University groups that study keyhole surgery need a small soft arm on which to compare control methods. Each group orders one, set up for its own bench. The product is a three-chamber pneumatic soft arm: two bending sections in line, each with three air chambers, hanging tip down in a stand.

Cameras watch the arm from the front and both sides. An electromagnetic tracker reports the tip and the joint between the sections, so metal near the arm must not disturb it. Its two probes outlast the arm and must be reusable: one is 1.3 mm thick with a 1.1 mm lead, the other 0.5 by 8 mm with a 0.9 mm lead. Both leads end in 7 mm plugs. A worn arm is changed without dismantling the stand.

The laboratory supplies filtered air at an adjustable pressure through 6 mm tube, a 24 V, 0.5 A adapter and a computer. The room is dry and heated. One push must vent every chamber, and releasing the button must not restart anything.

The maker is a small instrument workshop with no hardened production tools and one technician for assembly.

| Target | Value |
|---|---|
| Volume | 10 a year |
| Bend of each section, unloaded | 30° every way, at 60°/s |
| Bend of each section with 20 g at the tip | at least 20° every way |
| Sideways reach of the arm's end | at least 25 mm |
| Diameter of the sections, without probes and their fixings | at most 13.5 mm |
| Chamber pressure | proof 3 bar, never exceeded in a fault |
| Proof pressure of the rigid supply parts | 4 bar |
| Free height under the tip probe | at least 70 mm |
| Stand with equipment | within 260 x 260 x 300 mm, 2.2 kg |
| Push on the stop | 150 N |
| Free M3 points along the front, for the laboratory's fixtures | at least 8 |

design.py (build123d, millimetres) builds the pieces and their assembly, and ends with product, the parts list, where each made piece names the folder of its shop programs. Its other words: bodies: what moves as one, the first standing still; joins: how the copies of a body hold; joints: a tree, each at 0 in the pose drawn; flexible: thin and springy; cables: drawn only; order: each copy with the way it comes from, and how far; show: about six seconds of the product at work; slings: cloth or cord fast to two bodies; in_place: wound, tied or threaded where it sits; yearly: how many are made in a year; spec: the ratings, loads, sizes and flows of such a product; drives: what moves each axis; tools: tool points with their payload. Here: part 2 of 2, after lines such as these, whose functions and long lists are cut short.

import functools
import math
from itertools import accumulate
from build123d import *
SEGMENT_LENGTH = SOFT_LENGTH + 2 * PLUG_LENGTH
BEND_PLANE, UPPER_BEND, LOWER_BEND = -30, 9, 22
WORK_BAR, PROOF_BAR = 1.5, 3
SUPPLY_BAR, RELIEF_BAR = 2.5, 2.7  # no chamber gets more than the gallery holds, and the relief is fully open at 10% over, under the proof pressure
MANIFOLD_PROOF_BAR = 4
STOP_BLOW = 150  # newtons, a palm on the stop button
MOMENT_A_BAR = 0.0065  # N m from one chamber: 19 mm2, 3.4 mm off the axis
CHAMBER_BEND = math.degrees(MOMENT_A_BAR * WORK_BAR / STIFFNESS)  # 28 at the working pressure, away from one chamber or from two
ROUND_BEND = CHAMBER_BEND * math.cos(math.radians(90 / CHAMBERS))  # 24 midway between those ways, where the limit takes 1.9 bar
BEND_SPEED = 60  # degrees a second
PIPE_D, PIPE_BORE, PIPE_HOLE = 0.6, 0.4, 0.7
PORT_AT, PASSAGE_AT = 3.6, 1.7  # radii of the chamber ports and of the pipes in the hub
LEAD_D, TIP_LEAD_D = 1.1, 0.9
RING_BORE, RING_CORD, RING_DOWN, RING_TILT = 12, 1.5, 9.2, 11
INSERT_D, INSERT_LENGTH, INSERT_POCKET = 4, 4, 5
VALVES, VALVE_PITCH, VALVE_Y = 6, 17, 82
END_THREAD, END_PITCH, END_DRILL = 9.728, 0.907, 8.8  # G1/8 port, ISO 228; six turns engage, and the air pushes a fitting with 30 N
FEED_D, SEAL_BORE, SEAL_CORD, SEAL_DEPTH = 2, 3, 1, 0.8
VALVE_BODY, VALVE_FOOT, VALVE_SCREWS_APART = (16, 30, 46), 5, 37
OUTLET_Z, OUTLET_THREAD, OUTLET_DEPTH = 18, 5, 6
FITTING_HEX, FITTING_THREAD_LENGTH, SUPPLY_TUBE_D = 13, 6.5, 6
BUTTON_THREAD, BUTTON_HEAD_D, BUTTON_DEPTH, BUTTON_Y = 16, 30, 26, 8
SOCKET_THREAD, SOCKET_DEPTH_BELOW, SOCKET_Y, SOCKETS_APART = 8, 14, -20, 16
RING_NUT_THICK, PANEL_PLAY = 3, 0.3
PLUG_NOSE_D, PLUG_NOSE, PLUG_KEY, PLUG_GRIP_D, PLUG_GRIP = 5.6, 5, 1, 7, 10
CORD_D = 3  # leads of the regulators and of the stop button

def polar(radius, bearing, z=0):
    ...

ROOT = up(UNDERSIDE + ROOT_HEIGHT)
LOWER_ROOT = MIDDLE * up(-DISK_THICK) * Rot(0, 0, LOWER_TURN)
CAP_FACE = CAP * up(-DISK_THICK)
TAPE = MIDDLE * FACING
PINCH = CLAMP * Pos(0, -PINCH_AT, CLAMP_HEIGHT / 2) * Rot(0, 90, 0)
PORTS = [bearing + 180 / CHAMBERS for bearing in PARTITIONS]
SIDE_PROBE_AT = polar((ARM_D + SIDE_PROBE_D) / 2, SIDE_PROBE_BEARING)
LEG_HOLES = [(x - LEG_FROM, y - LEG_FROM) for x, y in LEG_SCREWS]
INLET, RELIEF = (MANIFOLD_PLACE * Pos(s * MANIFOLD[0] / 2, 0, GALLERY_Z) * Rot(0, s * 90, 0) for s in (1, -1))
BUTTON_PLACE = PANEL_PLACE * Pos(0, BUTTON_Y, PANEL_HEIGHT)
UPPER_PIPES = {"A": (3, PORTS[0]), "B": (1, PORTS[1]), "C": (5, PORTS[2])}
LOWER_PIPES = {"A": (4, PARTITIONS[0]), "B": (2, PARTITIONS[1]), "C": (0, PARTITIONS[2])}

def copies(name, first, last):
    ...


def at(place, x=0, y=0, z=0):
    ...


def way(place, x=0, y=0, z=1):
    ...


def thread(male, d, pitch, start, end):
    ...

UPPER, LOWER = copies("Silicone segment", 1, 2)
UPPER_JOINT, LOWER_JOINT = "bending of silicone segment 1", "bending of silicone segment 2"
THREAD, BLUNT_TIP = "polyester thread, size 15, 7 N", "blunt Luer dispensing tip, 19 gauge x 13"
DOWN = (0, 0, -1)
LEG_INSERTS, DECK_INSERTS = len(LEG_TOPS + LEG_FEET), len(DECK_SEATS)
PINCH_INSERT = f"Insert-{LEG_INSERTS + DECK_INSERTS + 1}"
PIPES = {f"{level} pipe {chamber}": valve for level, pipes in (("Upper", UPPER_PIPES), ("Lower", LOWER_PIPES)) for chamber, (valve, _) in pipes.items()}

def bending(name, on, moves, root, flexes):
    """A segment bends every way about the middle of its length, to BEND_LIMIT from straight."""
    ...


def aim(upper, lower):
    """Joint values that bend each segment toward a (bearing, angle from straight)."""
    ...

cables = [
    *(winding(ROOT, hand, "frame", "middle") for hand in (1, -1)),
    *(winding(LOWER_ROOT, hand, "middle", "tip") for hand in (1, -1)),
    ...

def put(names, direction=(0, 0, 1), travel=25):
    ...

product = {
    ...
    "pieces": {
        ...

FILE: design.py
        "Tip wrap": {"bought": "adhesive tape, grey", "material": "PVC", "finish": "#9aa3ba plastic", "grams": 0.08, "flexible": True},
        "Tape band": {"bought": "PTFE thread-seal tape", "material": "PTFE", "finish": "#f2f2f8 plastic", "grams": 0.1, "flexible": True},
        "O-ring": {"bought": f"O-ring {RING_BORE} x {RING_CORD}, stretched", "material": "rubber NBR", "finish": "black rubber"},
        "Regulator": {"bought": "piezo proportional pressure regulator 0-3 bar, 24 V 1 W, 0-5 V command, vents without power", "finish": "#c9ccd0 plastic", "grams": 60,
                      "threads": [thread(False, OUTLET_THREAD, 0.8, [0, -VALVE_BODY[1] / 2, OUTLET_Z], [0, OUTLET_DEPTH + 1 - VALVE_BODY[1] / 2, OUTLET_Z])]},
        "Port seal": {"bought": f"ORING {SEAL_BORE}x{SEAL_CORD}", "material": "rubber NBR", "finish": "black rubber"},
        **{name: {"bought": f"flat sealing washer for {port}", "material": "rubber NBR", "finish": "black rubber"} for name, port in (("End gasket", "G1/8"), ("Outlet gasket", "M5"))},
        "Luer fitting": {"bought": "male Luer taper to M5 fitting", "material": "PA6", "finish": "white plastic", "grams": 0.4,
                         "threads": [thread(True, OUTLET_THREAD, 0.8, [0, 0, 0], [0, 0, -OUTLET_DEPTH])]},
        "Syringe tip": {"bought": BLUNT_TIP, "material": "PP", "finish": "#e8b4c0 plastic", "grams": 0.25},
        "Tip cannula": {"bought": BLUNT_TIP, "material": "stainless steel 304", "finish": "stainless steel", "grams": 0.07},
        "Air inlet": {"bought": "push-in fitting G1/8 for 6 mm tube", "material": "brass C360", "finish": "nickel", "grams": 12,
                      "threads": [thread(True, END_THREAD, END_PITCH, [0, 0, 0], [0, 0, -FITTING_THREAD_LENGTH])]},
        "Relief valve": {"bought": f"relief valve G1/8, {RELIEF_BAR} bar", "material": "brass C360", "finish": "brass", "grams": 24,
                         "threads": [thread(True, END_THREAD, END_PITCH, [0, 0, 0], [0, 0, -FITTING_THREAD_LENGTH])]},
        "Stop button": {"bought": "emergency stop switch 16 mm, latching, 1 NC, 24 V 3 A", "finish": "red plastic", "grams": 16,
                        "threads": [thread(True, BUTTON_THREAD, 1, [0, 0, 0], [0, 0, -BUTTON_DEPTH / 2])]},
        "Button nut": {"bought": "panel nut M16 x 1", "material": "PA6", "finish": "black plastic", "grams": 0.4, "threads": [thread(False, BUTTON_THREAD, 1, [0, 0, 0], [0, 0, -RING_NUT_THICK])]},
        "Probe socket": {"bought": "keyed panel coupler M8, a socket at each end", "finish": "black plastic", "grams": 2, "threads": [thread(True, SOCKET_THREAD, 0.5, [0, 0, 0], [0, 0, -SOCKET_DEPTH_BELOW])]},
        "Socket nut": {"bought": "panel nut M8 x 0.5", "material": "PA6", "finish": "black plastic", "grams": 0.2, "threads": [thread(False, SOCKET_THREAD, 0.5, [0, 0, 0], [0, 0, -RING_NUT_THICK])]},
        "Probe plug": {"bought": "keyed plug, sold on the probe's lead", "finish": "black plastic", "grams": 0.8},
        **{name: {"bought": f"nylon P-clip {bore:g} mm", "material": "PA6", "finish": "white plastic", "grams": 0.2} for name, bore in (("Lead clip", LEAD_D + TIP_LEAD_D), ("Cord clip", CORD_D))},
        "Spacer": {"bought": "nylon spacer 6 x 3.2 x 5", "material": "PA6", "finish": "white plastic", "grams": 0.1},
        "Insert": {"bought": f"INSERT M3x{INSERT_LENGTH}"},
        # Austenitic screws, so that the tracker's field is not disturbed.
        "Short screw": {"bought": "ISO4762 M3x10", "material": "stainless steel 316"},
        "Screw": {"bought": "ISO4762 M3x12", "material": "stainless steel 316"},
        "Long screw": {"bought": "ISO4762 M3x20", "material": "stainless steel 316"},
    },
    "bodies": {
        "frame": ["Plate-1", "Base disk-1", "Upper core-1"],
        "middle": [UPPER, "Middle disk-1", "Side probe-1", "Tape band-1"],
        "tip": [LOWER, "Lower core-1", "Tip cap-1", "Probe stem-1", "Tip probe-1", "Tip wrap-1"],
    },
    "joins": [
        # Flexible cyanoacrylate over polyolefin primer, at every disk and core passage, and where a pipe enters its chamber.
        [UPPER, "Base disk-1", "glue"], [UPPER, "Middle disk-1", "glue"], [LOWER, "Middle disk-1", "glue"], [LOWER, "Tip cap-1", "glue"],
        ["Upper core-1", "Base disk-1", "glue"], ["Upper core-1", "Middle disk-1", "glue"], ["Lower core-1", "Middle disk-1", "glue"], ["Lower core-1", "Tip cap-1", "glue"],
        # The lower pipes are glued in the middle disk only: they slide 1 mm each way in the base disk as the upper segment bends.
        *([f"Upper pipe {chamber}-1", "Base disk-1", "glue"] for chamber in UPPER_PIPES),
        *([f"Lower pipe {chamber}-1", "Middle disk-1", "glue"] for chamber in LOWER_PIPES),
        # Each pipe's end is roughened, primed and glued into the cannula of its tip.
        *([f"{name}-1", f"Tip cannula-{valve + 1}", "glue"] for name, valve in PIPES.items()),
        # Each tip is wedged on its 6% Luer cone, which seals, and holds 23 N against 4 N of air
        *([f"Syringe tip-{k}", f"Luer fitting-{k}", "press"] for k in range(1, VALVES + 1)),
        ["Tape band-1", "Middle disk-1", "tie"], ["Tape band-1", "Side probe-1", "tie"],
        ["Probe stem-1", "Lower core-1", "glue"],
        # Only the wrap holds the tip probe: with the tape peeled off, it draws out up the core and serves the next arm.
        # The wrap sticks by its own adhesive, and the O-ring is rolled on and grips by its 2% of stretch
        ["Tip wrap-1", "Probe stem-1", "glue"], ["Tip wrap-1", "Tip probe-1", "glue"], ["O-ring-1", UPPER, "press"],
        ["Base clamp-1", "Base disk-1", "clamp"],
        # The plugs are held by their sprung contacts
        *([f"Probe plug-{k}", f"Probe socket-{k}", "press"] for k in (1, 2)),
        # The inserts are knurled and melted in, and are drawn at the size of their holes
        [PINCH_INSERT, "Base clamp-1", "press"],
        *([name, f"Leg-{1 + k // len(LEG_HOLES) % 2}", "press"] for k, name in enumerate(copies("Insert", 1, LEG_INSERTS))),
        *([name, "Plate-1", "press"] for name in copies("Insert", LEG_INSERTS + 1, LEG_INSERTS + DECK_INSERTS)),
    ],
    "joints": [
        bending(UPPER_JOINT, "frame", "middle", ROOT, UPPER),
        bending(LOWER_JOINT, "middle", "tip", LOWER_ROOT, LOWER),
    ],
    "drives": [{"joint": f"{name}.{axis}", "with": f"{name}.{other}", "by": by, "rated": MOMENT_A_BAR * WORK_BAR, "peak": MOMENT_A_BAR * SUPPLY_BAR, "speed": BEND_SPEED}
               for name, root, body, end in ((UPPER_JOINT, "Base disk-1", UPPER, "Middle disk-1"), (LOWER_JOINT, "Middle disk-1", LOWER, "Tip cap-1"))
               for axis, other, by in (("tilt", "lean", [root, body]), ("lean", "tilt", [body, end]))],
    # The core is the arm's bowstring, fast at both ends of each segment. A lower pipe is a limp line, fast to its tip and to the middle disk.
    "slings": [["Upper core-1", "frame", "middle"], ["Lower core-1", "middle", "tip"], *([f"Lower pipe {chamber}-1", "frame", "middle"] for chamber in LOWER_PIPES)],
    # With this load both segments reach 17 degrees at the working pressure, and 25 to 29 at the supply's.
    "tools": [{"on": "Tip cap-1", "at": at(CAP_FACE), "payload_kg": 0.02}],
    "cables": cables,
    "order": [
        {"group": "left leg", "steps": [{"put": ["Leg-2"]}, put(copies("Insert", 4, 6)), put(copies("Insert", 10, 12), DOWN)]},
        {"group": "right leg", "steps": [{"put": ["Leg-1"]}, put(copies("Insert", 1, 3)), put(copies("Insert", 7, 9), DOWN)]},
        {"put": ["Plate-2"]}, put("@right leg"), put("@left leg"), put(copies("Short screw", 7, 12), DOWN),
        put("Plate-1"), put(copies("Short screw", 1, 6)), put(copies("Insert", LEG_INSERTS + 1, LEG_INSERTS + DECK_INSERTS)),
        put("Manifold-1"), put(copies("Long screw", 1, 4), travel=30),
        put("End gasket-1", (1, 0, 0)), put("Air inlet-1", (1, 0, 0)), put("End gasket-2", (-1, 0, 0)), put("Relief valve-1", (-1, 0, 0)),
        put(copies("Port seal", 1, VALVES)), put(copies("Regulator", 1, VALVES)), put(copies("Screw", 8, 19), travel=60),
        put(copies("Outlet gasket", 1, VALVES), (0, -1, 0)), put(copies("Luer fitting", 1, VALVES), (0, -1, 0)),
        put(copies("Spacer", 1, 4)), put("Valve board-1"), put(copies("Screw", 4, 7)),
        {"group": "panel", "steps": [{"put": ["Panel-1"]}, put(["Stop button-1", *copies("Probe socket", 1, 2)], travel=30), put(["Button nut-1", *copies("Socket nut", 1, 2)], DOWN, 40)]},
        # The cord clip is opened and laid round the stop button's lead once the panel stands.
        put("@panel"), put(copies("Short screw", 13, 14), travel=45), put("Cord clip-1"), put("Short screw-16", travel=45),
        {"group": "clamp", "steps": [{"put": ["Base clamp-1"]}, put(PINCH_INSERT, way(PINCH, z=-1), 6)]},
        {"group": "arm", "steps": [
            {"put": ["Base disk-1"]}, {"put": ["Upper core-1"], "in_place": "threaded"}, {"put": ["Lower core-1"], "in_place": "threaded"},
            {"put": [f"{name}-1" for name in PIPES], "in_place": "threaded"},
            # The lower pipes are left long. Their ends are threaded through the middle disk in the open; it slides up them, and they are glued and cut.
            put(UPPER, DOWN, 65), put("Middle disk-1", DOWN, 40), put(LOWER, DOWN, 35), put("Tip cap-1", DOWN, 8),
            put("Probe stem-1", DOWN, 8), put("Tip probe-1", travel=95), {"put": ["Tip wrap-1"], "in_place": "wound"},
            put("Side probe-1", way(TAPE, *SIDE_PROBE_AT.normalized()), 8), {"put": ["Tape band-1"], "in_place": "wound"}, {"put": ["O-ring-1"], "in_place": "threaded"},
            # The clamp goes on at the bench, with pipes and lead passed through its slit.
            put("@clamp", travel=12), put("Long screw-5", way(PINCH), 25)]},
        # Arm and clamp go down through the plate's hole as one, and three upright screws hold them; an arm is changed the same way.
        put("@arm", travel=85), put(copies("Screw", 1, 3)),
        *(put([f"Syringe tip-{k}", f"Tip cannula-{k}"], (0, -1, 0), 10) for k in range(1, VALVES + 1)),
        put(copies("Probe plug", 1, 2), DOWN, PLUG_NOSE + 2), put("Lead clip-1", travel=10), put("Short screw-15", travel=15),
    ],
    "show": [
        {"move": aim((BEND_PLANE, UPPER_BEND), (BEND_PLANE, LOWER_BEND)), "seconds": 0.7},
        {"move": aim((BEND_PLANE, UPPER_BEND), (BEND_PLANE, LOWER_BEND)), "seconds": 0.5},
        *({"move": aim((BEND_PLANE + 30 * k, 17), (BEND_PLANE + 30 * k, ROUND_BEND)), "seconds": 0.25, "steady": k > 0} for k in range(13)),
        {"move": aim((180, 18), (0, CHAMBER_BEND)), "seconds": 0.8},
        {"move": aim((0, 18), (180, CHAMBER_BEND)), "seconds": 1},
        {"move": aim((0, 0), (0, 0)), "seconds": 0.6},
    ],
    "spec": {
        "grams": 1900,  # stand and air supply are an estimate
        "volts": 24, "watts": 7,
        # In the segments the two threads carry the hoop load, not the silicone: under 1 N each at the proof pressure, and they break at 7 N.
        "loads": [{"in": UPPER, "bar": PROOF_BAR}, {"in": LOWER, "bar": PROOF_BAR}, {"in": "Manifold-1", "bar": MANIFOLD_PROOF_BAR},
                  {"on": "Stop button-1", "newtons": STOP_BLOW, "way": list(DOWN), "at": at(BUTTON_PLACE, z=2 * BUTTON_HEAD_D / 3)}],
        "mates": [["Manifold-1", "G1/8"]],
        "flows": [
            *({"of": "air", "bar": PROOF_BAR, "bore": PIPE_BORE, "in": at(INLET, z=FITTING_HEX), "out": at(root, *polar(PORT_AT, port, -SEGMENT_LENGTH / 2))}
              for root in (ROOT, LOWER_ROOT) for port in PORTS),
        ],
    },
}
